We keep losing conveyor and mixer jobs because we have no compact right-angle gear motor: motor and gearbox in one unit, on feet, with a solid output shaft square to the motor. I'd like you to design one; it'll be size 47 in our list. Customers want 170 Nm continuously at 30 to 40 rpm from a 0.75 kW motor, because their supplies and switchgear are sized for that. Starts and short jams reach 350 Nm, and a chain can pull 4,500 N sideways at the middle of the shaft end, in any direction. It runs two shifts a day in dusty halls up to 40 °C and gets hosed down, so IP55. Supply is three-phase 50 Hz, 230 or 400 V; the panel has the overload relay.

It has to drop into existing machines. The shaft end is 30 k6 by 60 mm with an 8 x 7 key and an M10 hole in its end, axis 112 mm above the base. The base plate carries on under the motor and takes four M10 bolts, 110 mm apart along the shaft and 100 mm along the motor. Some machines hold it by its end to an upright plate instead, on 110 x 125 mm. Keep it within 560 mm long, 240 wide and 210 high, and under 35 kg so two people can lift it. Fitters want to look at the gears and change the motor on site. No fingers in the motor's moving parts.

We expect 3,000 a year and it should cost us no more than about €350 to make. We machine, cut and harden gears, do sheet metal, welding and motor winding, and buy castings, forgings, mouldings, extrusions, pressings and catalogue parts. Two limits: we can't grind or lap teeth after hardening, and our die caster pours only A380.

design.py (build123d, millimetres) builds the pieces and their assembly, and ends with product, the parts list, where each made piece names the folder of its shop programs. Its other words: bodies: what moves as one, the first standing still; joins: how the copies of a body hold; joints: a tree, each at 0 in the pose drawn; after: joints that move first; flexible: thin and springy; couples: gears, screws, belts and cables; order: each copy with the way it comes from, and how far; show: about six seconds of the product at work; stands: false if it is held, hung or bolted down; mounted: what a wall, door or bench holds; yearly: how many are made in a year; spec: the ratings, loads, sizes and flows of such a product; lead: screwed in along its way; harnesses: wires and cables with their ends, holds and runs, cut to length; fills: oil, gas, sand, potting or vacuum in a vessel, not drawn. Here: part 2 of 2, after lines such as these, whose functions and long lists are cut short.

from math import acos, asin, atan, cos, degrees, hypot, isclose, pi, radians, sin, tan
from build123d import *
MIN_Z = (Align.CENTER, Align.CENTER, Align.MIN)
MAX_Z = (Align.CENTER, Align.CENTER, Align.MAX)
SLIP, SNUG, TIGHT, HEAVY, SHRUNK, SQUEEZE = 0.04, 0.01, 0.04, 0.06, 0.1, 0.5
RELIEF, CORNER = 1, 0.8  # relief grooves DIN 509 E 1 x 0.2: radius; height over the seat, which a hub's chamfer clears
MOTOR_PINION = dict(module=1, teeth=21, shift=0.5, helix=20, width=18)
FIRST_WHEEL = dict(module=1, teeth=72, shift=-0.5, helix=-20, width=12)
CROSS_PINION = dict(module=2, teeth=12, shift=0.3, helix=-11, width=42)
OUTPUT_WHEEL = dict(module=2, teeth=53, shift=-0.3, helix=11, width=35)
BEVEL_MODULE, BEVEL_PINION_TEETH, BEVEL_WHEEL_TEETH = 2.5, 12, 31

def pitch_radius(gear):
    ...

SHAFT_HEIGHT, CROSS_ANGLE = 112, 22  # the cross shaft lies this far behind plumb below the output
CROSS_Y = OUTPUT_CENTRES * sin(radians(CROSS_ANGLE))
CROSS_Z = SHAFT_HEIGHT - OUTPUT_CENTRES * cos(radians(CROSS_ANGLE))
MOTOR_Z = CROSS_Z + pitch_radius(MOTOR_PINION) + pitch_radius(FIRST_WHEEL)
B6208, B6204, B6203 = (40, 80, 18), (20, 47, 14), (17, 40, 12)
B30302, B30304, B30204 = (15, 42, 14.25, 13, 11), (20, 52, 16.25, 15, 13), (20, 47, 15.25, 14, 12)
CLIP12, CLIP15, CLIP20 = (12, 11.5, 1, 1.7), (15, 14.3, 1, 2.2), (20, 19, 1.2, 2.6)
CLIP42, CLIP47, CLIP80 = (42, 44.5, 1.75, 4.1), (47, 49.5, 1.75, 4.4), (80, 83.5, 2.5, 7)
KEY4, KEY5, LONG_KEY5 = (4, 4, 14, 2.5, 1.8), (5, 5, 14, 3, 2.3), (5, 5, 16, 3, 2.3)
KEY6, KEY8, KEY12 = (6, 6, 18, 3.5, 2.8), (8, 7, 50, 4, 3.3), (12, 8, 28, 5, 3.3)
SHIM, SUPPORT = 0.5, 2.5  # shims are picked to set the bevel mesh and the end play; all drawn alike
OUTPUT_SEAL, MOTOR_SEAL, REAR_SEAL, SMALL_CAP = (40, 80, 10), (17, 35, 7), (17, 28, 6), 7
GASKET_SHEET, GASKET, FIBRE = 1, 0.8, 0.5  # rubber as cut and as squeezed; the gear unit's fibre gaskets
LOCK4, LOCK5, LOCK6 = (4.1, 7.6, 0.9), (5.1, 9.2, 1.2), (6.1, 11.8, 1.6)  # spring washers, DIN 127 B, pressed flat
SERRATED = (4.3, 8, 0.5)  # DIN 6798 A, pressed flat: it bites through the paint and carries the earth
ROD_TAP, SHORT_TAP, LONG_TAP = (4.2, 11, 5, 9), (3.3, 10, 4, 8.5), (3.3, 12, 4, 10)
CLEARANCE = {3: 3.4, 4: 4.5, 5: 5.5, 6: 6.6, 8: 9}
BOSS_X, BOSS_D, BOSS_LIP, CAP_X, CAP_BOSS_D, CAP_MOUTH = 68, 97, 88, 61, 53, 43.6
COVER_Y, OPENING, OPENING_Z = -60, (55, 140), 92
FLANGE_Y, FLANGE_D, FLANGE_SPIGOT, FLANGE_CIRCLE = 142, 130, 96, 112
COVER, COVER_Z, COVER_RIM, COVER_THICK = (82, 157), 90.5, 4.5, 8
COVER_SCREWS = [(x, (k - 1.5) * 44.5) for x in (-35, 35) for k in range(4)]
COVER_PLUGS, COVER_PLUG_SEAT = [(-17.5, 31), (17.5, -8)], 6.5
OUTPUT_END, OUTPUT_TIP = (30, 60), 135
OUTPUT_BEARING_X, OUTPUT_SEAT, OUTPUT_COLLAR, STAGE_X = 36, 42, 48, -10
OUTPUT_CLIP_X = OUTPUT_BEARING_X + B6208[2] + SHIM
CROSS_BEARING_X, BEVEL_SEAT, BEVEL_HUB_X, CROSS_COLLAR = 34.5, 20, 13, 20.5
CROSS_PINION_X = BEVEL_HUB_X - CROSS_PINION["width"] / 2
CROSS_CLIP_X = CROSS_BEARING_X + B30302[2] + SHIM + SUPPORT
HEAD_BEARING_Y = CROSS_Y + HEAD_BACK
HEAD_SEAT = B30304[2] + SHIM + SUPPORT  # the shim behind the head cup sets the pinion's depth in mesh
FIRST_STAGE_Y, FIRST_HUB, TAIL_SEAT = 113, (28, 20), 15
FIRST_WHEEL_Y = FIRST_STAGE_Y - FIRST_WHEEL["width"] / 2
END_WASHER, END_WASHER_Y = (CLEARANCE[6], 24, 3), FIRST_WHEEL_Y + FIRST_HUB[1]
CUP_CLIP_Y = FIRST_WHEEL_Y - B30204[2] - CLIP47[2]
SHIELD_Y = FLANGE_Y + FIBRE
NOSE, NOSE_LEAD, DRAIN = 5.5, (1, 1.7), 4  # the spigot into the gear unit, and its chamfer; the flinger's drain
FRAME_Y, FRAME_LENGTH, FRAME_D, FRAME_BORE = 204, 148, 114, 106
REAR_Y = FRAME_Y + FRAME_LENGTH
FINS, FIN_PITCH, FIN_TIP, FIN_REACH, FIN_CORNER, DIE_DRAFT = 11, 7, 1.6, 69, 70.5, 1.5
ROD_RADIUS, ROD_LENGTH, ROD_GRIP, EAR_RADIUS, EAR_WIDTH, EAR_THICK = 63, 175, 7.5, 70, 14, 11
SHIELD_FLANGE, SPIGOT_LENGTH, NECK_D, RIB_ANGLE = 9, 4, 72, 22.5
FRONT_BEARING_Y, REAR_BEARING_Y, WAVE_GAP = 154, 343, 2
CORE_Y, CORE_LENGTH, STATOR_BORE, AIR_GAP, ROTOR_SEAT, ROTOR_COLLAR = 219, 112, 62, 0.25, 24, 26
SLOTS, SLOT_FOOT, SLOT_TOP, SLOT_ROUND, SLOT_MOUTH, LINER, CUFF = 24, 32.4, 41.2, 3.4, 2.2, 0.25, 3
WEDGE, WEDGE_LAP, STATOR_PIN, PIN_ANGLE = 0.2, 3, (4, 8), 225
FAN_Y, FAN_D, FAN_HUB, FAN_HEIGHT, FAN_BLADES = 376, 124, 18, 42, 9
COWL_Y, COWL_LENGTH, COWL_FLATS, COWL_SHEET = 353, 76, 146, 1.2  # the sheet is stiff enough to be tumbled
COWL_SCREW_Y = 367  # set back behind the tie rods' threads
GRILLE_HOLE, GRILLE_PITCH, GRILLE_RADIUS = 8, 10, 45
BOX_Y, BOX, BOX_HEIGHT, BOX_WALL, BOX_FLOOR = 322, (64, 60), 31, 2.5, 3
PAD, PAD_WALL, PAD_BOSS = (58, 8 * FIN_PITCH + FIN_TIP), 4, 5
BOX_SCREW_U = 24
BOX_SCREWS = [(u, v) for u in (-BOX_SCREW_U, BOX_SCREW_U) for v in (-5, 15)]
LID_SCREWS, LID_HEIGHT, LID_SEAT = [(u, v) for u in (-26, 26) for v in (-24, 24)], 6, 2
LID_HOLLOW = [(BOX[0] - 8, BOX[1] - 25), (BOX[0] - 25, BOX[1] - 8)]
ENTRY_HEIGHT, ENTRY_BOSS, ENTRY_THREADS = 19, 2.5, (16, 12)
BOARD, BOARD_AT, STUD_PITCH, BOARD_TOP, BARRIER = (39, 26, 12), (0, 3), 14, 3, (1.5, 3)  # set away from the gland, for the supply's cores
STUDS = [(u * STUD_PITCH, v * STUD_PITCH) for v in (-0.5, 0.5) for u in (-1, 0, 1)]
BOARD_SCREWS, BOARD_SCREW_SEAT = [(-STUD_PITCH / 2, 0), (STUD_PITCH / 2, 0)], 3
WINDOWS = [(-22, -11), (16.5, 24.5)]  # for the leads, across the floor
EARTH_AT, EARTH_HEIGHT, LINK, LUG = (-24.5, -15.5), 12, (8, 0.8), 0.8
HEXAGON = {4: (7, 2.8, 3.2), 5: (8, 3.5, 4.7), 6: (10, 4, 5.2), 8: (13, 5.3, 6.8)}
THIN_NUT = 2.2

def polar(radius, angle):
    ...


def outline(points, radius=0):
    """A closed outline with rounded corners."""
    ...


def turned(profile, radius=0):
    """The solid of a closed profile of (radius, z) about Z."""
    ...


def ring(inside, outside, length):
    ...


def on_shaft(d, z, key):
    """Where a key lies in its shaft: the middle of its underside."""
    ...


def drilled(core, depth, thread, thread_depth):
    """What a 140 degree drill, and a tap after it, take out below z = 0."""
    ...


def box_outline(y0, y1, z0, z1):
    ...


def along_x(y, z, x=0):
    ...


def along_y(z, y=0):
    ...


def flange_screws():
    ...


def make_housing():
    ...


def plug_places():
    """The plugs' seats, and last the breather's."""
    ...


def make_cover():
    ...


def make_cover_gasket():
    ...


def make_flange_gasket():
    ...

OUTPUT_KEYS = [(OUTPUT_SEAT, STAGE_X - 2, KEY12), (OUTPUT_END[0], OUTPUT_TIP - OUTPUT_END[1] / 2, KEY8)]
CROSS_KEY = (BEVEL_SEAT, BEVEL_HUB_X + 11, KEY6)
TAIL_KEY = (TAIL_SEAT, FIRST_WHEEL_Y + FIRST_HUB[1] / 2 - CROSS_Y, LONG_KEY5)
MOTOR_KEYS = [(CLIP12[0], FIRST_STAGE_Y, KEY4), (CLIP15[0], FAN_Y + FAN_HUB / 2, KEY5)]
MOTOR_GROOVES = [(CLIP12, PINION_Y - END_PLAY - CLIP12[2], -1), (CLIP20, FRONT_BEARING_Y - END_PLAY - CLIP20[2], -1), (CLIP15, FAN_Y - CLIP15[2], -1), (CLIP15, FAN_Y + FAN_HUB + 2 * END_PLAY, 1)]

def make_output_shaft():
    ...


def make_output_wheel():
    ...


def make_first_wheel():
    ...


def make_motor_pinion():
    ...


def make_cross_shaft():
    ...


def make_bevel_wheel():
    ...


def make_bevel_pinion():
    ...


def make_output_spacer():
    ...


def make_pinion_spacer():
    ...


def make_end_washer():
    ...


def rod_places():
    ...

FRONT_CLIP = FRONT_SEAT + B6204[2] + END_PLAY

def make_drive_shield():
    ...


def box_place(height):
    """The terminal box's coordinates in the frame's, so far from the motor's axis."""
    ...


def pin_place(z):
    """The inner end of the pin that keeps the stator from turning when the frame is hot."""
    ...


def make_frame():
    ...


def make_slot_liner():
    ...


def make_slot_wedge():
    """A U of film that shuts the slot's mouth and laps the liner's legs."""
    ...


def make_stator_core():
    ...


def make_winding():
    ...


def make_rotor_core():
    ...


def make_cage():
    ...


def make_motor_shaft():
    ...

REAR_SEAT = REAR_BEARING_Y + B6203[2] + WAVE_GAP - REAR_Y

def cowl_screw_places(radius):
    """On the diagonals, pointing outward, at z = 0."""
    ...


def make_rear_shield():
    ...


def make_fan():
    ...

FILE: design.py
def cowl_form(inset):
    """The cowl's outside, or what lies so far within it: eight flats that run out into a round back."""
    with BuildPart(mode=Mode.PRIVATE) as form:
        with BuildSketch() as section:
            RegularPolygon(COWL_FLATS / 2 - inset, 8, major_radius=False, rotation=22.5)
            fillet(section.vertices(), 22 - inset)
        extrude(amount=COWL_LENGTH)
        with BuildSketch(Plane.XZ) as side:
            add(outline([(0, 0), (90 - 1.2 * inset, 0), (90 - 1.2 * inset, COWL_LENGTH - 42), (64 - 0.55 * inset, COWL_LENGTH - inset), (0, COWL_LENGTH - inset)]))
            fillet(side.vertices().group_by(Axis.Y)[-1].sort_by(Axis.X)[-1], 7 - inset)
        revolve(axis=Axis.Z, mode=Mode.INTERSECT)
    return form.part


def grille():
    spots = [(i * GRILLE_PITCH, j * GRILLE_PITCH) for i in range(-5, 6) for j in range(-5, 6)]
    return [spot for spot in spots if hypot(*spot) < GRILLE_RADIUS]


def make_cowl():
    with BuildPart() as cowl:
        add(cowl_form(0))
        add(cowl_form(COWL_SHEET), mode=Mode.SUBTRACT)
        with Locations((0, 0, COWL_LENGTH)), Locations(*grille()):
            Cylinder(GRILLE_HOLE / 2, 4, mode=Mode.SUBTRACT)
        with Locations((0, 0, COWL_SCREW_Y - COWL_Y)), Locations(*cowl_screw_places(COWL_FLATS / 2)):
            Cylinder(CLEARANCE[4] / 2, 6, mode=Mode.SUBTRACT)
        with Locations((0, FIN_REACH)):  # the rim is trimmed back at the terminal box
            Box(COWL_FLATS, 10, BOX_Y + BOX[0] / 2 + 1 - COWL_Y, align=(Align.CENTER, Align.MIN, Align.MIN), mode=Mode.SUBTRACT)
    return cowl.part


def entry_places():
    """The gland's seat under the box, and the blanking plug's behind it."""
    return [Plane((0, -BOX[1] / 2 - ENTRY_BOSS, ENTRY_HEIGHT), z_dir=(0, -1, 0)).location, Plane((BOX[0] / 2 + ENTRY_BOSS, 0, ENTRY_HEIGHT), z_dir=(1, 0, 0)).location]


def box_inside(wall=BOX_WALL):
    """The box's mouth: its corners hold the lid's screws."""
    u, v = BOX[0] / 2 - wall, BOX[1] / 2 - wall
    corner = [(u, v - 7), (u - 7, v - 7), (u - 7, v)]
    half = corner + [(-x, y) for x, y in corner[::-1]]
    return outline(half + [(-x, -y) for x, y in half], 2.5)


def box_casting():
    with BuildPart(mode=Mode.PRIVATE) as box:
        with BuildSketch(Plane.XY.offset(BOX_HEIGHT)):
            RectangleRounded(*BOX, 4)
        extrude(amount=-BOX_HEIGHT, taper=1)
        with BuildSketch(Plane.XY.offset(BOX_HEIGHT)):  # bosses for the cable entries, with stock for facing
            with Locations((0, -BOX[1] / 2)):
                RectangleRounded(22, 2 * ENTRY_BOSS + 1.4, 1.5)
            with Locations((BOX[0] / 2, 0)):
                RectangleRounded(2 * ENTRY_BOSS + 1.4, 18, 1.5)
        extrude(amount=-24, taper=1)
        with BuildSketch(Plane.XY.offset(BOX_HEIGHT)):
            add(box_inside())
        extrude(amount=BOX_FLOOR - BOX_HEIGHT, taper=1.5, mode=Mode.SUBTRACT)
        with BuildSketch(Plane.XY.offset(EARTH_HEIGHT)):  # ledge for the earth screw
            with Locations((EARTH_AT[0] - 0.5, EARTH_AT[1] - 1)):
                RectangleRounded(10, 11, 1.5)
            with Locations(EARTH_AT):  # cored for its drill
                Circle(1.4, mode=Mode.SUBTRACT)
        extrude(amount=1 - EARTH_HEIGHT, taper=-1.5)
        with Locations(BOARD_AT), Locations(*BOARD_SCREWS):
            Cone(3.2, 3.5, 4, align=MAX_Z)
        with BuildSketch():  # bare feet within the gasket stand on the frame: they set its squeeze and carry the earth
            with Locations(*[(u * (1 - PAD_BOSS / 2 / BOX_SCREW_U), v) for u, v in BOX_SCREWS]):
                RectangleRounded(PAD_BOSS, 2 * PAD_BOSS, 0.8)
            with Locations(*BOX_SCREWS):
                Circle(2.4, mode=Mode.SUBTRACT)
        extrude(amount=-GASKET)
        with BuildSketch(Plane.XY.offset(BOX_FLOOR)):  # windows for the leads
            for low, high in WINDOWS:
                add(outline(box_outline(-17, 17, low, high), 2))
            with Locations(*BOX_SCREWS):
                Circle(2.4)
        extrude(amount=-BOX_FLOOR, taper=3, mode=Mode.SUBTRACT)
    return box.part


def make_terminal_box():
    with BuildPart() as box:
        add(box_casting())
        with Locations((0, 0, BOX_HEIGHT)), Locations(*LID_SCREWS):
            add(drilled(*LONG_TAP), mode=Mode.SUBTRACT)
        with Locations((*EARTH_AT, EARTH_HEIGHT)):
            add(drilled(*SHORT_TAP), mode=Mode.SUBTRACT)
        with Locations(BOARD_AT), Locations(*BOARD_SCREWS):
            Hole(1.5)
        for place, thread in zip(entry_places(), ENTRY_THREADS):
            with Locations(place):
                add([Pos(0, 0, -7) * ring(0, thread, 7), ring(0, 40, 3)], mode=Mode.SUBTRACT)
    return box.part


def make_lid():
    with BuildPart() as lid:
        with BuildSketch():
            RectangleRounded(*BOX, 4)
        extrude(amount=LID_HEIGHT, taper=3)
        with BuildSketch(Plane.XY.offset(LID_HEIGHT)):  # band for the maker's name
            RectangleRounded(BOX[0] - 6, 13, 1.5)
        extrude(amount=0.6, taper=20)
        for size in LID_HOLLOW:
            with BuildSketch():
                RectangleRounded(*size, 2)
            extrude(amount=LID_HEIGHT - BOX_WALL, taper=5, mode=Mode.SUBTRACT)
        with BuildSketch(Plane.XY.offset(LID_HEIGHT)):  # sunk corners for the screws
            with GridLocations(*BOX, 2, 2):
                RectangleRounded(21, 21, 2.5)
        extrude(amount=LID_SEAT - LID_HEIGHT, taper=5, mode=Mode.SUBTRACT)
        with Locations(*LID_SCREWS):
            Cone(CLEARANCE[4] / 2, CLEARANCE[4] / 2 + 0.15, LID_SEAT, align=MIN_Z, mode=Mode.SUBTRACT)
    return lid.part


def make_lid_gasket():
    with BuildPart() as gasket:
        with BuildSketch():
            RectangleRounded(*BOX, 4)
            add(box_inside(4.5), mode=Mode.SUBTRACT)
            with Locations(*LID_SCREWS):
                Circle(2.1, mode=Mode.SUBTRACT)
        extrude(amount=GASKET_SHEET)
    return gasket.part


def make_box_gasket():
    with BuildPart() as gasket:
        with BuildSketch():
            RectangleRounded(PAD[0] + 4, PAD[1], 2)
            RectangleRounded(2 * BOX_SCREW_U + 0.6, PAD[1] - 2 * PAD_WALL, 3, mode=Mode.SUBTRACT)
            with Locations(*BOX_SCREWS):
                Circle(2.1, mode=Mode.SUBTRACT)
        extrude(amount=GASKET_SHEET)
    return gasket.part


def make_terminal_board():
    with BuildPart() as board:
        with BuildSketch():
            RectangleRounded(*BOARD[:2], 2)
        extrude(amount=BOARD[2], taper=1)
        for places, size in ((BOARD_SCREWS, (BARRIER[0], BOARD[1] - 1)), ([(0, 0)], (BOARD[0] - 1, BARRIER[0]))):  # barriers between the studs
            with BuildSketch(Plane.XY.offset(BOARD[2])):
                with Locations(*places):
                    Rectangle(*size)
            extrude(amount=BARRIER[1], taper=2)
        with BuildSketch():  # pockets that keep the studs from turning
            with Locations(*STUDS):
                RegularPolygon(HEXAGON[4][0] / 2 + 0.2, 6, major_radius=False, rotation=30)
        extrude(amount=BOARD[2] - BOARD_TOP, taper=1, mode=Mode.SUBTRACT)
        with Locations(*STUDS):
            Hole(2.1)
        with Locations(*BOARD_SCREWS):
            Hole(CLEARANCE[3] / 2)
            with Locations((0, 0, BOARD_SCREW_SEAT)):
                Cone(3, 3.25, BOARD[2] + BARRIER[1] - BOARD_SCREW_SEAT, align=MIN_Z, mode=Mode.SUBTRACT)
    return board.part


def make_link():
    with BuildPart() as link:
        with BuildSketch():
            SlotCenterToCenter(STUD_PITCH, LINK[0])
            with GridLocations(STUD_PITCH, 0, 2, 1):
                Circle(2.15, mode=Mode.SUBTRACT)
        extrude(amount=LINK[1])
    return link.part


# Bought parts

def make_key(key):
    with BuildPart() as part:
        with BuildSketch():
            SlotOverall(key[2], key[0])
        extrude(amount=key[1])
    return part.part


def ball_track(bearing, play, relief):
    """Where a ball bearing's rings meet: the balls and their cage are drawn with the outer ring"""
    bore, outside, width = bearing
    r = bore / 2 + 0.16 * (outside - bore) + play
    return [(r, relief), (r, 0.3 * width - play), (r + 2, 0.4 * width - play), (r + 2, 0.6 * width + play), (r, 0.7 * width + play), (r, width - relief)]


def make_inner_ring(bearing):
    bore, outside, width = bearing[:3]
    r, depth = bore / 2, (outside - bore) / 2
    if len(bearing) == 3:
        track = ball_track(bearing, 0, 0)
    else:  # a cone with its rollers in one
        cone, cup = bearing[3:]
        track = [(r + 0.4 * depth, 0), (r + 0.8 * depth, width - cup), (r + (0.8 - 0.25 * (cone - width + cup) / cup) * depth, cone)]
    end = track[-1][1]
    return turned([(r, CORNER), (r + CORNER, 0), *track, (r + CORNER, end), (r, end - CORNER)])


def make_outer_ring(bearing):
    bore, outside, width = bearing[:3]
    r, depth = bore / 2 + 0.05, (outside - bore) / 2
    if len(bearing) == 3:
        shield = r + 0.68 * depth
        return turned([(shield, 0.3), (shield, 0), (outside / 2, 0), (outside / 2, width), (shield, width), (shield, width - 0.3), *ball_track(bearing, 0.04, 0.3)[::-1]])
    return turned([(r + 0.8 * depth, width - bearing[4]), (outside / 2, width - bearing[4]), (outside / 2, width), (r + 0.55 * depth, width)])


def make_circlip(clip):
    seat, root, thick, wide = clip
    way = 1 if root < seat else -1
    with BuildPart() as part:
        add(ring(*sorted((root, root + 2 * way * wide)), thick))
        for side in (-1, 1):  # eyes for the pliers
            with Locations(polar(root / 2 + way * 1.1 * wide, side * 3.2 * wide / root)):
                Cylinder(0.7 * wide, thick, align=MIN_Z)
                Hole(0.25 * wide)
        Box(root, 0.8 * wide, 10, align=(Align.MIN, Align.CENTER, Align.CENTER), mode=Mode.SUBTRACT)
    return part.part


def make_shaft_seal(seal):
    """Its open side, at z = 0, faces the oil or the wet."""
    r, outside, width = seal[0] / 2, (seal[1] + SQUEEZE) / 2, seal[2]
    return turned([(outside, 0), (outside, width), (r + 0.3, width), (r + 0.8, width - 2), (r - SQUEEZE / 2, 2.5), (r + 1, 1), (r + 3, 1), (r + 3, width - 2), (outside - 2, width - 2), (outside - 2, 0)])


def make_cap(d, width):
    r = (d + SQUEEZE) / 2
    return turned([(r, 0), (r, width), (0, width), (0, width - 1.2), (r - 1.2, width - 1.2), (r - 1.2, 0)])


def make_wave_washer():
    """Three waves, 3.6 high when free; drawn 0.2 higher than its room"""
    def wave(r):
        return Edge.make_spline([Vector(*polar(r, k * pi / 12), (WAVE_GAP - 0.3) * (1 + cos(k * pi / 4)) / 2 - 0.2) for k in range(24)], periodic=True)
    return Solid.extrude(Face.make_surface_from_curves(wave(16.5), wave(19.5)), (0, 0, 0.5))


def hexagon(flats, start, end):
    with BuildPart(mode=Mode.PRIVATE) as part:
        with BuildSketch(Plane.XY.offset(start)):
            RegularPolygon(flats / 2, 6, major_radius=False)
        extrude(amount=end - start)
    return part.part


def make_bolt(d, length):
    with BuildPart() as part:
        Cylinder(d / 2, length, align=MAX_Z)
        add(hexagon(HEXAGON[d][0], 0, HEXAGON[d][1]))
    return part.part


def make_nut(d, height=0):
    with BuildPart() as part:
        add(hexagon(HEXAGON[d][0], 0, height or HEXAGON[d][2]))
        Hole(d / 2)
    return part.part


def make_socket_screw(d, length, head, height, socket):
    with BuildPart() as part:
        Cylinder(d / 2, length, align=MAX_Z)
        Cylinder(head / 2, height, align=MIN_Z)
        add(hexagon(socket, height - 0.5 * d, height), mode=Mode.SUBTRACT)
    return part.part


def make_breather():
    with BuildPart() as part:
        Cylinder(5, 8, align=MAX_Z)
        add(hexagon(12, 0, 3.5))
        Cylinder(4, 5, align=MIN_Z)
        Hole(1.5)
    return part.part


def make_gland():
    with BuildPart() as part:
        add(turned([(4, -5), (8, -5), (8, 0), (10, 0), (10, 16), (8, 19), (4, 19)]))
        add([hexagon(20, 0, 3.5) - ring(0, 8, 4), hexagon(20, 6, 14) - ring(0, 8, 20)])
    return part.part


def make_rod():
    return turned(box_outline(0, 2.5, -ROD_LENGTH, 0))


def meshing(turn, teeth, toward, mate_teeth, back):
    """The angle of a gear's tooth when its mate has one at turn; toward and back: where each sees the other."""
    return back - (turn - toward) * teeth / mate_teeth + 180 / mate_teeth


CROSS_TWIST = degrees((CROSS_PINION_X - STAGE_X) * tan(radians(CROSS_PINION["helix"])) / pitch_radius(CROSS_PINION))
CROSS_TURN = meshing(0, OUTPUT_WHEEL["teeth"], 180 + CROSS_ANGLE, CROSS_PINION["teeth"], CROSS_ANGLE) + CROSS_TWIST
BEVEL_TURN = meshing(CROSS_TURN + 180 / BEVEL_WHEEL_TEETH, BEVEL_WHEEL_TEETH, -90, BEVEL_PINION_TEETH, 90) + 180 / BEVEL_PINION_TEETH
MOTOR_TURN = meshing(BEVEL_TURN, FIRST_WHEEL["teeth"], 0, MOTOR_PINION["teeth"], 180)
ON_PAD = along_y(MOTOR_Z, FRAME_Y) * box_place(FIN_REACH).location
ON_BOARD = ON_PAD * Pos(*BOARD_AT, GASKET + BOX_FLOOR)
# On each stud: thin nut, the winding's lug, nut, link, washer, nut. The supply's lug goes under the washer
LUG_HEIGHT = BOARD[2] + THIN_NUT
LINK_HEIGHT = LUG_HEIGHT + LUG + HEXAGON[4][2]

if __name__ == "__main__":
    def output(x=0):
        return along_x(0, SHAFT_HEIGHT, x)

    def cross(x=0):
        return along_x(CROSS_Y, CROSS_Z, x) * Rot(0, 0, CROSS_TURN)

    def bevel(y):
        return along_y(CROSS_Z, y) * Rot(0, 0, BEVEL_TURN)

    def motor(y):
        return along_y(MOTOR_Z, y)

    def rotor(y=0):
        return motor(y) * Rot(0, 0, MOTOR_TURN)

    def both_sides(axis, x):
        return [axis(x), axis(-x) * flip]

    def in_box(spots, height):
        return [ON_PAD * Pos(u, v, height) for u, v in spots]

    def on_board(spots, height):
        return [ON_BOARD * Pos(u, v, height) for u, v in spots]

    flip, sunk = Rot(180, 0, 0), Pos(0, 0, (GASKET - GASKET_SHEET) / 2)
    on_cover = Plane.XZ.location * Pos(0, COVER_Z, -COVER_Y)
    floor_height, earth_height, lid_height = GASKET + BOX_FLOOR, GASKET + EARTH_HEIGHT, 2 * GASKET + BOX_HEIGHT
    plug, m4x12, m4_nut = make_socket_screw(10, 8, 14, 3, 5), make_socket_screw(4, 12, 7, 4, 3), make_nut(4)
    liner, wedge, link = make_slot_liner(), make_slot_wedge(), make_link()
    cover_screw, flange_screw, stud = make_bolt(6, 16), make_bolt(8, 20), make_bolt(4, 16)

    assembly = Compound(children=[
        Location() * make_housing(),  # Housing-1
        on_cover * make_cover_gasket(),  # Cover gasket-1
        on_cover * Pos(0, 0, FIBRE) * make_cover(),  # Cover-1
        *[on_cover * Pos(x, z, FIBRE + COVER_RIM) * cover_screw for x, z in COVER_SCREWS],  # Cover screw
        *[on_cover * Pos(x, z, FIBRE + COVER_PLUG_SEAT) * plug for x, z in COVER_PLUGS],  # Oil plug
        *[place * plug for place in plug_places()[:-1]],  # Oil plug
        plug_places()[-1] * make_breather(),  # Breather-1
        output() * make_output_shaft(),  # Output shaft-1
        output(STAGE_X) * make_output_wheel(),  # Output wheel-1
        output() * on_shaft(*OUTPUT_KEYS[0]) * make_key(KEY12),  # Wheel key-1
        output() * on_shaft(*OUTPUT_KEYS[1]) * make_key(KEY8),  # Output key-1
        output(-OUTPUT_BEARING_X) * make_output_spacer(),  # Output spacer-1
        *[place * make_inner_ring(B6208) for place in both_sides(output, OUTPUT_BEARING_X)],  # Output bearing inner
        *[place * make_outer_ring(B6208) for place in both_sides(output, OUTPUT_BEARING_X)],  # Output bearing outer
        *[place * ring(63, B6208[1], SHIM) for place in both_sides(output, OUTPUT_CLIP_X - SHIM)],  # Output shim
        *[place * make_circlip(CLIP80) for place in both_sides(output, OUTPUT_CLIP_X)],  # Circlip 80
        output(BOSS_X - OUTPUT_SEAL[2]) * make_shaft_seal(OUTPUT_SEAL),  # Output seal-1
        output(OUTPUT_SEAL[2] - BOSS_X) * flip * make_cap(*OUTPUT_SEAL[1:]),  # Large cap-1
        cross() * make_cross_shaft(),  # Cross shaft-1
        cross() * make_bevel_wheel(),  # Bevel wheel-1
        cross() * on_shaft(*CROSS_KEY) * make_key(KEY6),  # Bevel key-1
        *[place * make_inner_ring(B30302) for place in both_sides(cross, CROSS_BEARING_X)],  # Cross bearing inner
        *[place * make_outer_ring(B30302) for place in both_sides(cross, CROSS_BEARING_X)],  # Cross bearing outer
        *[place * ring(32, B30302[1], SHIM) for place in both_sides(cross, CROSS_BEARING_X + B30302[2])],  # Cross shim
        *[place * ring(32, B30302[1], SUPPORT) for place in both_sides(cross, CROSS_CLIP_X - SUPPORT)],  # Support ring
        *[place * make_circlip(CLIP42) for place in both_sides(cross, CROSS_CLIP_X)],  # Circlip 42
        *[place * make_cap(B30302[1], SMALL_CAP) for place in both_sides(cross, CAP_X - SMALL_CAP)],  # Small cap
        bevel(CROSS_Y) * make_bevel_pinion(),  # Bevel pinion-1
        bevel(HEAD_BEARING_Y) * make_inner_ring(B30304),  # Head bearing inner-1
        bevel(HEAD_BEARING_Y) * make_outer_ring(B30304),  # Head bearing outer-1
        bevel(HEAD_BEARING_Y + B30304[2]) * ring(42, B30304[1], SHIM),  # Head shim-1
        bevel(HEAD_BEARING_Y + HEAD_SEAT - SUPPORT) * ring(42, B30304[1], SUPPORT),  # Head ring-1
        bevel(HEAD_BEARING_Y + B30304[3]) * make_pinion_spacer(),  # Pinion spacer-1
        bevel(FIRST_WHEEL_Y - B30204[3] - SHIM) * ring(B30304[0] + 0.1, 28, SHIM),  # Pinion shim-1
        bevel(CUP_CLIP_Y) * make_circlip(CLIP47),  # Circlip 47-1
        bevel(FIRST_WHEEL_Y) * flip * make_inner_ring(B30204),  # Tail bearing inner-1
        bevel(FIRST_WHEEL_Y) * flip * make_outer_ring(B30204),  # Tail bearing outer-1
        bevel(CROSS_Y) * on_shaft(*TAIL_KEY) * make_key(LONG_KEY5),  # Tail key-1
        bevel(FIRST_STAGE_Y) * make_first_wheel(),  # First wheel-1
        bevel(END_WASHER_Y) * make_end_washer(),  # End washer-1
        bevel(END_WASHER_Y + END_WASHER[2]) * ring(*LOCK6),  # End lock washer-1
        bevel(END_WASHER_Y + END_WASHER[2] + LOCK6[2]) * make_bolt(6, 16),  # End screw-1
        motor(FLANGE_Y) * make_flange_gasket(),  # Flange gasket-1
        motor(SHIELD_Y) * make_drive_shield(),  # Drive shield-1
        *[motor(SHIELD_Y + SHIELD_FLANGE) * Pos(*spot) * flange_screw for spot in flange_screws()],  # Flange screw
        motor(SHIELD_Y - NOSE) * make_shaft_seal(MOTOR_SEAL),  # Motor seal-1
        motor(FRONT_BEARING_Y - 8) * ring(MOTOR_SEAL[0] - SQUEEZE, 30, 3),  # Flinger-1
        motor(FRONT_BEARING_Y) * make_inner_ring(B6204),  # Front bearing inner-1
        motor(FRONT_BEARING_Y) * make_outer_ring(B6204),  # Front bearing outer-1
        motor(SHIELD_Y + FRONT_CLIP) * make_circlip(CLIP47),  # Circlip 47-2
        rotor() * make_motor_shaft(),  # Motor shaft-1
        rotor(CORE_Y) * make_rotor_core(),  # Rotor core-1
        rotor(CORE_Y) * make_cage(),  # Cage-1
        rotor(FIRST_STAGE_Y) * make_motor_pinion(),  # Motor pinion-1
        rotor() * on_shaft(*MOTOR_KEYS[0]) * make_key(KEY4),  # Pinion key-1
        rotor() * on_shaft(*MOTOR_KEYS[1]) * make_key(KEY5),  # Small key-1
        rotor(MOTOR_GROOVES[0][1]) * make_circlip(CLIP12),  # Circlip 12-1
        rotor(MOTOR_GROOVES[1][1]) * make_circlip(CLIP20),  # Circlip 20-1
        *[rotor(y) * make_circlip(clip) for clip, y, _ in MOTOR_GROOVES[2:]],  # Circlip 15
        rotor(FAN_Y) * make_fan(),  # Fan-1
        motor(FRAME_Y) * make_frame(),  # Frame-1
        motor(CORE_Y) * make_stator_core(),  # Stator core-1
        *[motor(CORE_Y) * Rot(0, 0, 360 * k / SLOTS) * liner for k in range(SLOTS)],  # Slot liner
        *[motor(CORE_Y) * Rot(0, 0, 360 * k / SLOTS) * wedge for k in range(SLOTS)],  # Slot wedge
        motor(0) * pin_place(CORE_Y) * ring(0, *STATOR_PIN),  # Stator pin-1
        motor(CORE_Y) * make_winding(),  # Winding-1
        motor(REAR_BEARING_Y) * make_inner_ring(B6203),  # Rear bearing inner-1
        motor(REAR_BEARING_Y) * make_outer_ring(B6203),  # Rear bearing outer-1
        motor(REAR_BEARING_Y + B6203[2]) * make_wave_washer(),  # Wave washer-1
        motor(REAR_Y) * make_rear_shield(),  # Rear shield-1
        motor(REAR_Y + REAR_SEAT + REAR_SEAL[2]) * flip * make_shaft_seal(REAR_SEAL),  # Rear seal-1
        *[motor(REAR_Y + ROD_GRIP) * Pos(*spot) * make_rod() for spot in rod_places()],  # Tie rod
        *[motor(FRAME_Y - EAR_THICK) * Pos(*spot) * flip * ring(*LOCK5) for spot in rod_places()],  # Rod washer
        *[motor(FRAME_Y - EAR_THICK - LOCK5[2]) * Pos(*spot) * flip * make_nut(5) for spot in rod_places()],  # Rod nut
        motor(COWL_Y) * make_cowl(),  # Cowl-1
        *[motor(COWL_SCREW_Y) * place * make_bolt(4, 8) for place in cowl_screw_places(COWL_FLATS / 2)],  # Cowl screw
        ON_PAD * sunk * make_box_gasket(),  # Box gasket-1
        ON_PAD * Pos(0, 0, GASKET) * make_terminal_box(),  # Terminal box-1
        *[place * ring(*SERRATED) for place in in_box(BOX_SCREWS, floor_height) + in_box(LID_SCREWS, lid_height + LID_SEAT) + in_box([EARTH_AT], earth_height)],  # Serrated washer
        *[place * m4x12 for place in in_box(BOX_SCREWS, floor_height + SERRATED[2])],  # Box screw
        ON_BOARD * make_terminal_board(),  # Terminal board-1
        *[place * make_socket_screw(3, 10, 5.5, 3, 2.5) for place in on_board(BOARD_SCREWS, BOARD_SCREW_SEAT)],  # Board screw
        *[place * Rot(180, 0, 30) * stud for place in on_board(STUDS, BOARD[2] - BOARD_TOP)],  # Terminal stud
        *[place * make_nut(4, THIN_NUT) for place in on_board(STUDS, BOARD[2])],  # Stud nut
        *[place * m4_nut for place in on_board(STUDS, LUG_HEIGHT + LUG)],  # Terminal nut
        *[place * Rot(0, 0, 90) * link for place in on_board([(u, 0) for u, _ in STUDS[:3]], LINK_HEIGHT)],  # Link
        *[place * ring(*LOCK4) for place in on_board(STUDS, LINK_HEIGHT + LINK[1]) + in_box([EARTH_AT], earth_height + SERRATED[2])],  # Terminal washer
        *[place * m4_nut for place in on_board(STUDS, LINK_HEIGHT + LINK[1] + LOCK4[2])],  # Terminal nut
        ON_PAD * Pos(*EARTH_AT, earth_height + SERRATED[2] + LOCK4[2]) * make_socket_screw(4, 8, 7, 4, 3),  # Earth screw-1
        ON_PAD * Pos(0, 0, GASKET) * entry_places()[0] * make_gland(),  # Gland-1
        ON_PAD * Pos(0, 0, GASKET) * entry_places()[1] * make_socket_screw(12, 6, 16, 3, 6),  # Blanking plug-1
        ON_PAD * Pos(0, 0, lid_height - GASKET) * sunk * make_lid_gasket(),  # Lid gasket-1
        ON_PAD * Pos(0, 0, lid_height) * make_lid(),  # Lid-1
        *[place * m4x12 for place in in_box(LID_SCREWS, lid_height + LID_SEAT + SERRATED[2])],  # Box screw
    ])

# Joint faces, threads, the terminal box's feet and its earth ledge are masked from the paint
PAINT, STEEL = "#2b437f paint", "steel"
GEAR_STEEL = "case-hardening steel 16MnCr5"
MADE = {
    "Housing": ("cast iron", PAINT), "Cover": ("cast iron", PAINT),
    "Cover gasket": ("aramid paper", "dark grey plastic"), "Flange gasket": ("aramid paper", "dark grey plastic"),  # aramid fibre sheet bound with NBR
    "Output shaft": ("steel C45", STEEL), "Output wheel": (GEAR_STEEL, STEEL), "Output spacer": ("steel C45", STEEL),
    "Cross shaft": (GEAR_STEEL, STEEL), "Bevel wheel": (GEAR_STEEL, STEEL), "Bevel pinion": (GEAR_STEEL, STEEL), "Pinion spacer": ("steel C45", STEEL),
    "First wheel": (GEAR_STEEL, STEEL), "Motor pinion": (GEAR_STEEL, STEEL), "End washer": ("steel C45", STEEL), "Motor shaft": ("steel C45", STEEL),
    "Drive shield": ("cast iron", PAINT), "Rear shield": ("cast iron", PAINT), "Frame": ("aluminium A380", PAINT),
    "Stator core": ("electrical steel M400-50A", STEEL), "Rotor core": ("electrical steel M400-50A", STEEL),
    "Slot liner": ("polyester film", "white plastic"), "Slot wedge": ("polyester film", "white plastic"), "Winding": ("copper winding", "copper"),
    "Cage": ("aluminium 99.7", "aluminium"),  # from a rotor caster; in A380, all that our die caster pours, the motor would run slow and hot
    "Fan": ("PP", "black plastic"), "Cowl": ("steel DC01", PAINT),
    "Terminal box": ("aluminium A380", PAINT), "Lid": ("aluminium A380", PAINT), "Box gasket": ("rubber NBR", "black rubber"), "Lid gasket": ("rubber NBR", "black rubber"),
    "Terminal board": ("bakelite", "brown plastic"), "Link": ("brass C260", "brass"),
}
BEARINGS = {"Output": "BEARING 6208", "Front": "ball bearing 6204-2RS, sealed and greased", "Rear": "ball bearing 6203-2RS, sealed and greased",
            "Cross": "taper roller bearing 30302", "Head": "taper roller bearing 30304", "Tail": "taper roller bearing 30204"}
RUBBER = {"material": "rubber NBR", "finish": "#2e2c28 rubber"}


def male(d, pitch, length):
    return [{"male": True, "d": d, "pitch": pitch, "from": [0, 0, 0], "to": [0, 0, -length]}]


def copies(name, last, first=1):
    return [f"{name}-{k}" for k in range(first, last + 1)]


def rings(name, k=1):
    return [f"{name} bearing inner-{k}", f"{name} bearing outer-{k}"]


def put(names, way, travel):
    """One step for each copy, or for each list of copies that go in together."""
    return [{"put": name if isinstance(name, list) else [name], "from": way, "travel": travel} for name in names]


def spot(place, x=0, y=0, z=0):
    return list((place * Pos(x, y, z)).position)


RIGHT, LEFT, BACK, FRONT, UP, DOWN = [1, 0, 0], [-1, 0, 0], [0, 1, 0], [0, -1, 0], [0, 0, 1], [0, 0, -1]
BEVEL_KEY_WAY, MOTOR_KEY_WAY = [[sin(radians(a)), 0, cos(radians(a))] for a in (BEVEL_TURN, MOTOR_TURN)]
CROSS_KEY_WAY = [0, -sin(radians(CROSS_TURN)), cos(radians(CROSS_TURN))]
DIAGONALS = [[sin(radians(45 + 90 * k)), 0, cos(radians(45 + 90 * k))] for k in range(4)]
OUT_BY_FLANGE = [[0, 0, MOTOR_Z - CROSS_Z], [0, 60, 0]]

GEAR_UNIT_ORDER = [
    {"put": ["Housing-1"]},
    *put(["Circlip 47-1", "Head ring-1", "Head shim-1"], FRONT, 180),
    {"put": rings("Tail"), "path": [[0, 14, 0], *OUT_BY_FLANGE]},
    {"put": ["First wheel-1"], "path": OUT_BY_FLANGE},  # warm; a sleeve through the flange's notch backs its hub while the pinion is pressed in
    {"group": "bevel pinion", "steps": [{"put": ["Bevel pinion-1"]}, *put([rings("Head"), "Pinion spacer-1", "Pinion shim-1"], BACK, 70), *put(["Tail key-1"], BEVEL_KEY_WAY, 10)]},
    *put(["@bevel pinion"], FRONT, 210),
    {"put": ["End washer-1"], "path": [[0, 1, 0], *OUT_BY_FLANGE]},
    *put(["End lock washer-1", "End screw-1"], BACK, 30),
    {"put": ["Bevel wheel-1"], "path": [[3, -1, 0], [-12, -24, 18], [0, -120, 0]]},
    {"put": ["Output wheel-1"], "path": [[0, 0, -12], [0, -135, 0]]},
    {"group": "cross shaft", "steps": [{"put": ["Cross shaft-1"]}, *put(["Bevel key-1"], CROSS_KEY_WAY, 10)]},
    {"put": ["@cross shaft"], "from": LEFT, "travel": 130, "aside": {"Output wheel-1": [0, -1.6, 4]}},
    *put([rings("Cross", 1)], RIGHT, 45),  # both bores stay open until a shaft has its two bearings, so that an anvil backs its far end
    *put([rings("Cross", 2)], LEFT, 45),
    *[step for k, way in ((1, RIGHT), (2, LEFT)) for step in put([f"Cross shim-{k}", f"Support ring-{k}", f"Circlip 42-{k}", f"Small cap-{k}"], way, 45)],
    {"group": "output shaft", "steps": [{"put": ["Output shaft-1"]}, *put(["Wheel key-1"], UP, 10)]},
    *put(["@output shaft"], RIGHT, 130),
    *put(["Output spacer-1", rings("Output", 2), "Output shim-2", "Circlip 80-2"], LEFT, 50),
    *put([rings("Output", 1), "Output shim-1", "Circlip 80-1", "Output seal-1"], RIGHT, 110),
    *put(["Large cap-1"], LEFT, 50),
    *put(["Output key-1"], UP, 10),
    *put(["Cover gasket-1", "Cover-1", copies("Cover screw", 8), copies("Oil plug", 2)], FRONT, 30),
    *put([copies("Oil plug", 6, 3)], RIGHT, 25),
    *put(["Breather-1"], LEFT, 25),
]
MOTOR_ORDER = [
    {"put": ["Drive shield-1"]},
    *put([rings("Front"), "Circlip 47-2"], BACK, 60),
    {"group": "rotor", "steps": [{"put": ["Rotor core-1"]}, *put(["Cage-1"], BACK, 130), *put(["Motor shaft-1"], FRONT, 200)]},  # the cage is cast in the core, and the rotor balanced
    *put(["@rotor"], BACK, 120),
    *put(["Circlip 20-1", "Flinger-1", "Motor seal-1"], FRONT, 60),
    *put(["Pinion key-1"], MOTOR_KEY_WAY, 10),
    *put(["Motor pinion-1", "Circlip 12-1"], FRONT, 25),
    {"group": "stator", "steps": [{"put": ["Stator core-1"]}, *put([copies("Slot liner", SLOTS), copies("Slot wedge", SLOTS)], BACK, 125),
                                  {"put": ["Winding-1"], "in_place": "wound"},  # the inserter draws coils and wedges in together, then the coils' ends are formed
                                  *put(["Frame-1"], BACK, 155), *put(["Stator pin-1"], DIAGONALS[2], 25)]},
    *put(["@stator"], BACK, 220),
    *put([rings("Rear")], BACK, 60),
    {"group": "rear shield", "steps": [{"put": ["Rear shield-1"]}, *put(["Wave washer-1", copies("Tie rod", 4)], FRONT, 25)]},
    *put(["@rear shield"], BACK, 230),
    *[{"put": [copy], "path": [[0, -10, 0], [40 * v for v in way]]} for name in ("Rod washer", "Rod nut") for copy, way in zip(copies(name, 4), DIAGONALS)],
    *put(["Rear seal-1"], BACK, 50),
    *put(["Circlip 15-1"], BACK, 30),
    *put(["Small key-1"], MOTOR_KEY_WAY, 10),
    *put(["Fan-1", "Circlip 15-2", "Cowl-1"], BACK, 60),
    *[step for screw, way in zip(copies("Cowl screw", 4), DIAGONALS) for step in put([screw], way, 15)],
    *put(["Box gasket-1", "Terminal box-1", copies("Serrated washer", 4), copies("Box screw", 4)], RIGHT, 45),
    {"group": "board", "steps": [{"put": ["Terminal board-1"]}, *put([copies("Terminal stud", 6)], LEFT, 25), *put([copies("Stud nut", 6)], RIGHT, 20)]},
    *put(["@board", copies("Board screw", 2), copies("Terminal nut", 6), copies("Link", 3), "Serrated washer-9", copies("Terminal washer", 7), "Earth screw-1", copies("Terminal nut", 12, 7)], RIGHT, 40),
    *put(["Gland-1"], DOWN, 15),
    *put(["Blanking plug-1"], BACK, 15),
    *put(["Lid gasket-1", "Lid-1", copies("Serrated washer", 8, 5), copies("Box screw", 8, 5)], RIGHT, 20),
    *put(["Flange gasket-1"], FRONT, 50),
]

# The links join U1 to W2, V1 to U2 and W1 to V2: delta, for 230 V. Supply cable, fuses and overload relay are the user's.
LEADS = [("U1", "black", 70), ("V1", "brown", 60), ("W1", "grey", 55), ("W2", "grey", 70), ("U2", "black", 60), ("V2", "brown", 55)]
LEAD_ENDS, LEAD_WAYS = {}, {}
for (name, _, _), (u, v), post in zip(LEADS, STUDS, copies("Terminal stud", 6)):
    side = v / abs(v)
    LEAD_ENDS[name] = {"on": post, "by": "ring M4", "at": spot(ON_BOARD, u, v, LUG_HEIGHT), "out": [0, 0, side], "row": RIGHT}
    LEAD_WAYS[name] = spot(ON_PAD, u, sum(WINDOWS[v > 0]) / 2, GASKET + BOX_FLOOR)
    LEAD_ENDS["coil " + name] = {"on": "Winding-1", "by": "lead", "at": [39.1, CORE_Y + CORE_LENGTH + 8 + u / 7, MOTOR_Z + 21.5 * side], "out": RIGHT}

product = {
    "name": "Helical-bevel gear motor",
    "yearly": 3000,
    "pieces": {
        **{name: {"folder": name.lower().replace(" ", "_"), "material": material, "finish": finish} for name, (material, finish) in MADE.items()},
        **{f"{name} bearing {part}": {"bought": bought, "material": "bearing steel 100Cr6", "finish": STEEL} for name, bought in BEARINGS.items() for part in ("inner", "outer")},
        **{f"Circlip {clip[0]}": {"bought": f"circlip DIN {471 if clip[1] < clip[0] else 472} {clip[0]}x{clip[2]}", "material": "spring steel", "finish": "blackened steel", "flexible": True}
           for clip in (CLIP12, CLIP15, CLIP20, CLIP42, CLIP47, CLIP80)},
        **{name: {"bought": "parallel key DIN 6885 A {}x{}x{}".format(*key), "material": "steel C45", "finish": STEEL}
           for name, key in (("Pinion key", KEY4), ("Small key", KEY5), ("Tail key", LONG_KEY5), ("Bevel key", KEY6), ("Output key", KEY8), ("Wheel key", KEY12))},
        **{name: {"bought": bought, "material": "steel C45", "finish": STEEL} for name, bought in (
            ("Output shim", "shim ring DIN 988 63x80x0.5"), ("Cross shim", "bearing shim ring 32x42x0.5"), ("Pinion shim", "shim ring DIN 988 20x28x0.5"),
            ("Head shim", "shim ring DIN 988 42x52x0.5"), ("Support ring", "bearing support ring 32x42x2.5"), ("Head ring", "support ring DIN 988 S 42x52x2.5"))},
        "Output seal": {"bought": "radial shaft seal DIN 3760 40x80x10 NBR", **RUBBER},
        "Motor seal": {"bought": "radial shaft seal DIN 3760 17x35x7 NBR", **RUBBER},
        "Rear seal": {"bought": "radial shaft seal DIN 3760 17x28x6 NBR", **RUBBER},
        "Flinger": {"bought": "oil flinger ring 17x30x3 NBR", **RUBBER},
        "Large cap": {"bought": "sealing cap 80x10 NBR, steel core", **RUBBER},
        "Small cap": {"bought": "sealing cap 42x7 NBR, steel core", **RUBBER},
        "Wave washer": {"bought": "wave spring washer 33x39x0.5, 3.6 high when free", "material": "spring steel", "finish": "blackened steel", "flexible": True},
        "Rod washer": {"bought": "spring lock washer DIN 127 B 5", "material": "spring steel", "finish": PAINT},
        "Terminal washer": {"bought": "spring lock washer DIN 127 B 4", "material": "spring steel", "finish": "zinc steel"},
        "End lock washer": {"bought": "spring lock washer DIN 127 B 6", "material": "spring steel", "finish": "blackened steel"},
        "Serrated washer": {"bought": "serrated lock washer DIN 6798 A 4.3", "material": "spring steel", "finish": "zinc steel"},
        "Stator pin": {"bought": "ISO2338 4x8", "finish": PAINT},
        "Oil plug": {"bought": "screw plug DIN 908 M10x1, with sealant", "material": "steel", "finish": "zinc steel", "threads": male(10, 1, 8)},
        "Breather": {"bought": "breather valve M10x1, with sealant", "material": "brass", "finish": "brass", "threads": male(10, 1, 8)},
        "Gland": {"bought": "low cable gland M16x1.5, short thread, 20 across flats, with sealing ring", "material": "brass", "finish": PAINT, "threads": male(16, 1.5, 5)},
        "Blanking plug": {"bought": "blanking plug M12x1.5, with sealing ring", "material": "PA6", "finish": PAINT, "threads": male(12, 1.5, 6)},
        "Cover screw": {"bought": "ISO4017 M6x16", "finish": "zinc steel"},  # with thread lock, as are the end screw, flange screws and tie rods
        "End screw": {"bought": "ISO4017 M6x16", "finish": "blackened steel"},
        "Flange screw": {"bought": "ISO4017 M8x20", "finish": PAINT},
        "Tie rod": {"bought": f"ROD M5x{ROD_LENGTH}", "finish": PAINT},

        "Rod nut": {"bought": "ISO4032 M5", "finish": PAINT},
        "Cowl screw": {"bought": "ISO4017 M4x8", "finish": PAINT},
        "Box screw": {"bought": "ISO4762 M4x12", "finish": PAINT},
        "Board screw": {"bought": "ISO4762 M3x10"},
        "Earth screw": {"bought": "ISO4762 M4x8", "finish": "brass"},
        "Terminal stud": {"bought": "ISO4017 M4x16", "material": "brass", "finish": "brass"},
        "Stud nut": {"bought": "ISO4035 M4", "material": "brass", "finish": "brass"},
        "Terminal nut": {"bought": "ISO4032 M4", "material": "brass", "finish": "brass"},
    },
    "bodies": {
        "frame": ["Housing-1"],
        "rotor": ["Motor shaft-1", "Rotor core-1", "Cage-1", "Motor pinion-1", "Pinion key-1", "Small key-1", "Circlip 12-1", "Circlip 20-1", *copies("Circlip 15", 2), "Fan-1", "Flinger-1",
                  "Front bearing inner-1", "Rear bearing inner-1"],
        "bevel pinion": ["Bevel pinion-1", "Head bearing inner-1", "Pinion spacer-1", "Pinion shim-1", "Tail bearing inner-1", "Tail key-1", "First wheel-1", "End washer-1", "End lock washer-1", "End screw-1"],
        "cross shaft": ["Cross shaft-1", "Bevel wheel-1", "Bevel key-1", *copies("Cross bearing inner", 2)],
        "output shaft": ["Output shaft-1", "Output wheel-1", "Wheel key-1", "Output key-1", "Output spacer-1", *copies("Output bearing inner", 2)],
    },
    "joins": [
        *[[name, "Housing-1", "press"] for name in ("Output seal-1", "Large cap-1", *copies("Small cap", 2))],
        ["Motor seal-1", "Drive shield-1", "press"], ["Rear seal-1", "Rear shield-1", "press"],
        *[[name, "Output shaft-1", "press"] for name in ("Output wheel-1", "Output key-1", "Wheel key-1", *copies("Output bearing inner", 2))],
        *[[name, "Cross shaft-1", "press"] for name in ("Bevel wheel-1", *copies("Cross bearing inner", 2))],
        *[[name, "Bevel pinion-1", "press"] for name in ("Head bearing inner-1", "Tail bearing inner-1", "First wheel-1")],
        *[[name, "Motor shaft-1", "press"] for name in ("Motor pinion-1", "Flinger-1", "Front bearing inner-1", "Rear bearing inner-1", "Rotor core-1", "Fan-1")],  # the flinger is stretched on
        ["Cage-1", "Rotor core-1", "overmould"], ["Stator core-1", "Frame-1", "press"], ["Stator pin-1", "Frame-1", "press"],
        *[[strip, other, "glue"] for name in ("Slot liner", "Slot wedge") for strip in copies(name, SLOTS) for other in ("Stator core-1", "Winding-1")],
    ],
    "joints": [
        {"name": "motor", "type": "hinge", "on": "frame", "moves": "rotor", "at": [0, FRONT_BEARING_Y, MOTOR_Z], "axis": BACK},
        {"name": "bevel", "type": "hinge", "on": "frame", "moves": "bevel pinion", "at": [0, HEAD_BEARING_Y, CROSS_Z], "axis": BACK},
        {"name": "cross", "type": "hinge", "on": "frame", "moves": "cross shaft", "at": [0, CROSS_Y, CROSS_Z], "axis": RIGHT},
        {"name": "output", "type": "hinge", "on": "frame", "moves": "output shaft", "at": [0, 0, SHAFT_HEIGHT], "axis": RIGHT},
    ],
    "couples": [
        {"follows": "bevel", "drive": "motor", "ratio": -MOTOR_PINION["teeth"] / FIRST_WHEEL["teeth"], "between": ["First wheel-1", "Motor pinion-1"]},
        {"follows": "cross", "drive": "bevel", "ratio": -BEVEL_PINION_TEETH / BEVEL_WHEEL_TEETH, "between": ["Bevel wheel-1", "Bevel pinion-1"]},
        {"follows": "output", "drive": "cross", "ratio": -CROSS_PINION["teeth"] / OUTPUT_WHEEL["teeth"], "between": ["Output wheel-1", "Cross shaft-1"]},
    ],
    "order": [
        *GEAR_UNIT_ORDER,
        {"group": "motor", "steps": MOTOR_ORDER},
        {"put": ["@motor"], "path": [[0, 20, 0], [0, 40, 0]], "lead": 2 * pi * pitch_radius(MOTOR_PINION) / tan(radians(MOTOR_PINION["helix"])), "at": [0, FLANGE_Y, MOTOR_Z]},
        *[{"put": [screw], "path": [[0, 21, 0], [40 * v for v in way]]} for screw, way in zip(copies("Flange screw", 4), DIAGONALS)],
    ],
    "harnesses": [
        {"name": "Lead " + name, "after": "Board screw-1", "ends": {end: LEAD_ENDS[end] for end in (name, "coil " + name)},
         "runs": [["coil " + name, length, LEAD_WAYS[name], name]], "wires": [[name, f"coil {name}.1", name + ".1", f"AWG20 {colour} PTFE", 2.1]]} for name, colour, length in LEADS],
    "show": [{"move": {"motor": 14080}, "seconds": 6, "steady": True}],
    "fills": [{"in": "Housing-1", "of": "gear oil", "litres": 0.7}],  # up to the cover's lower plug
    "stands": False,
    "mounted": ["Housing-1"],
    "spec": {
        "volts": 230, "watts": 750, "ip": 55,  # three-phase; watts at the motor's shaft
        "mates": [["Output shaft-1", "keyed shaft 30"]],
        "loads": [{"joint": "output", "newton_metres": 400}, {"on": "Output shaft-1", "newtons": 5000, "way": DOWN, "at": [OUTPUT_TIP - OUTPUT_END[1] / 2, 0, SHAFT_HEIGHT]}],
        "work": [{"drive": "motor", "by": "motor", "out": "output", "travel": 9.2, "newtons": 180000, "rated": 5100}],
    },
}
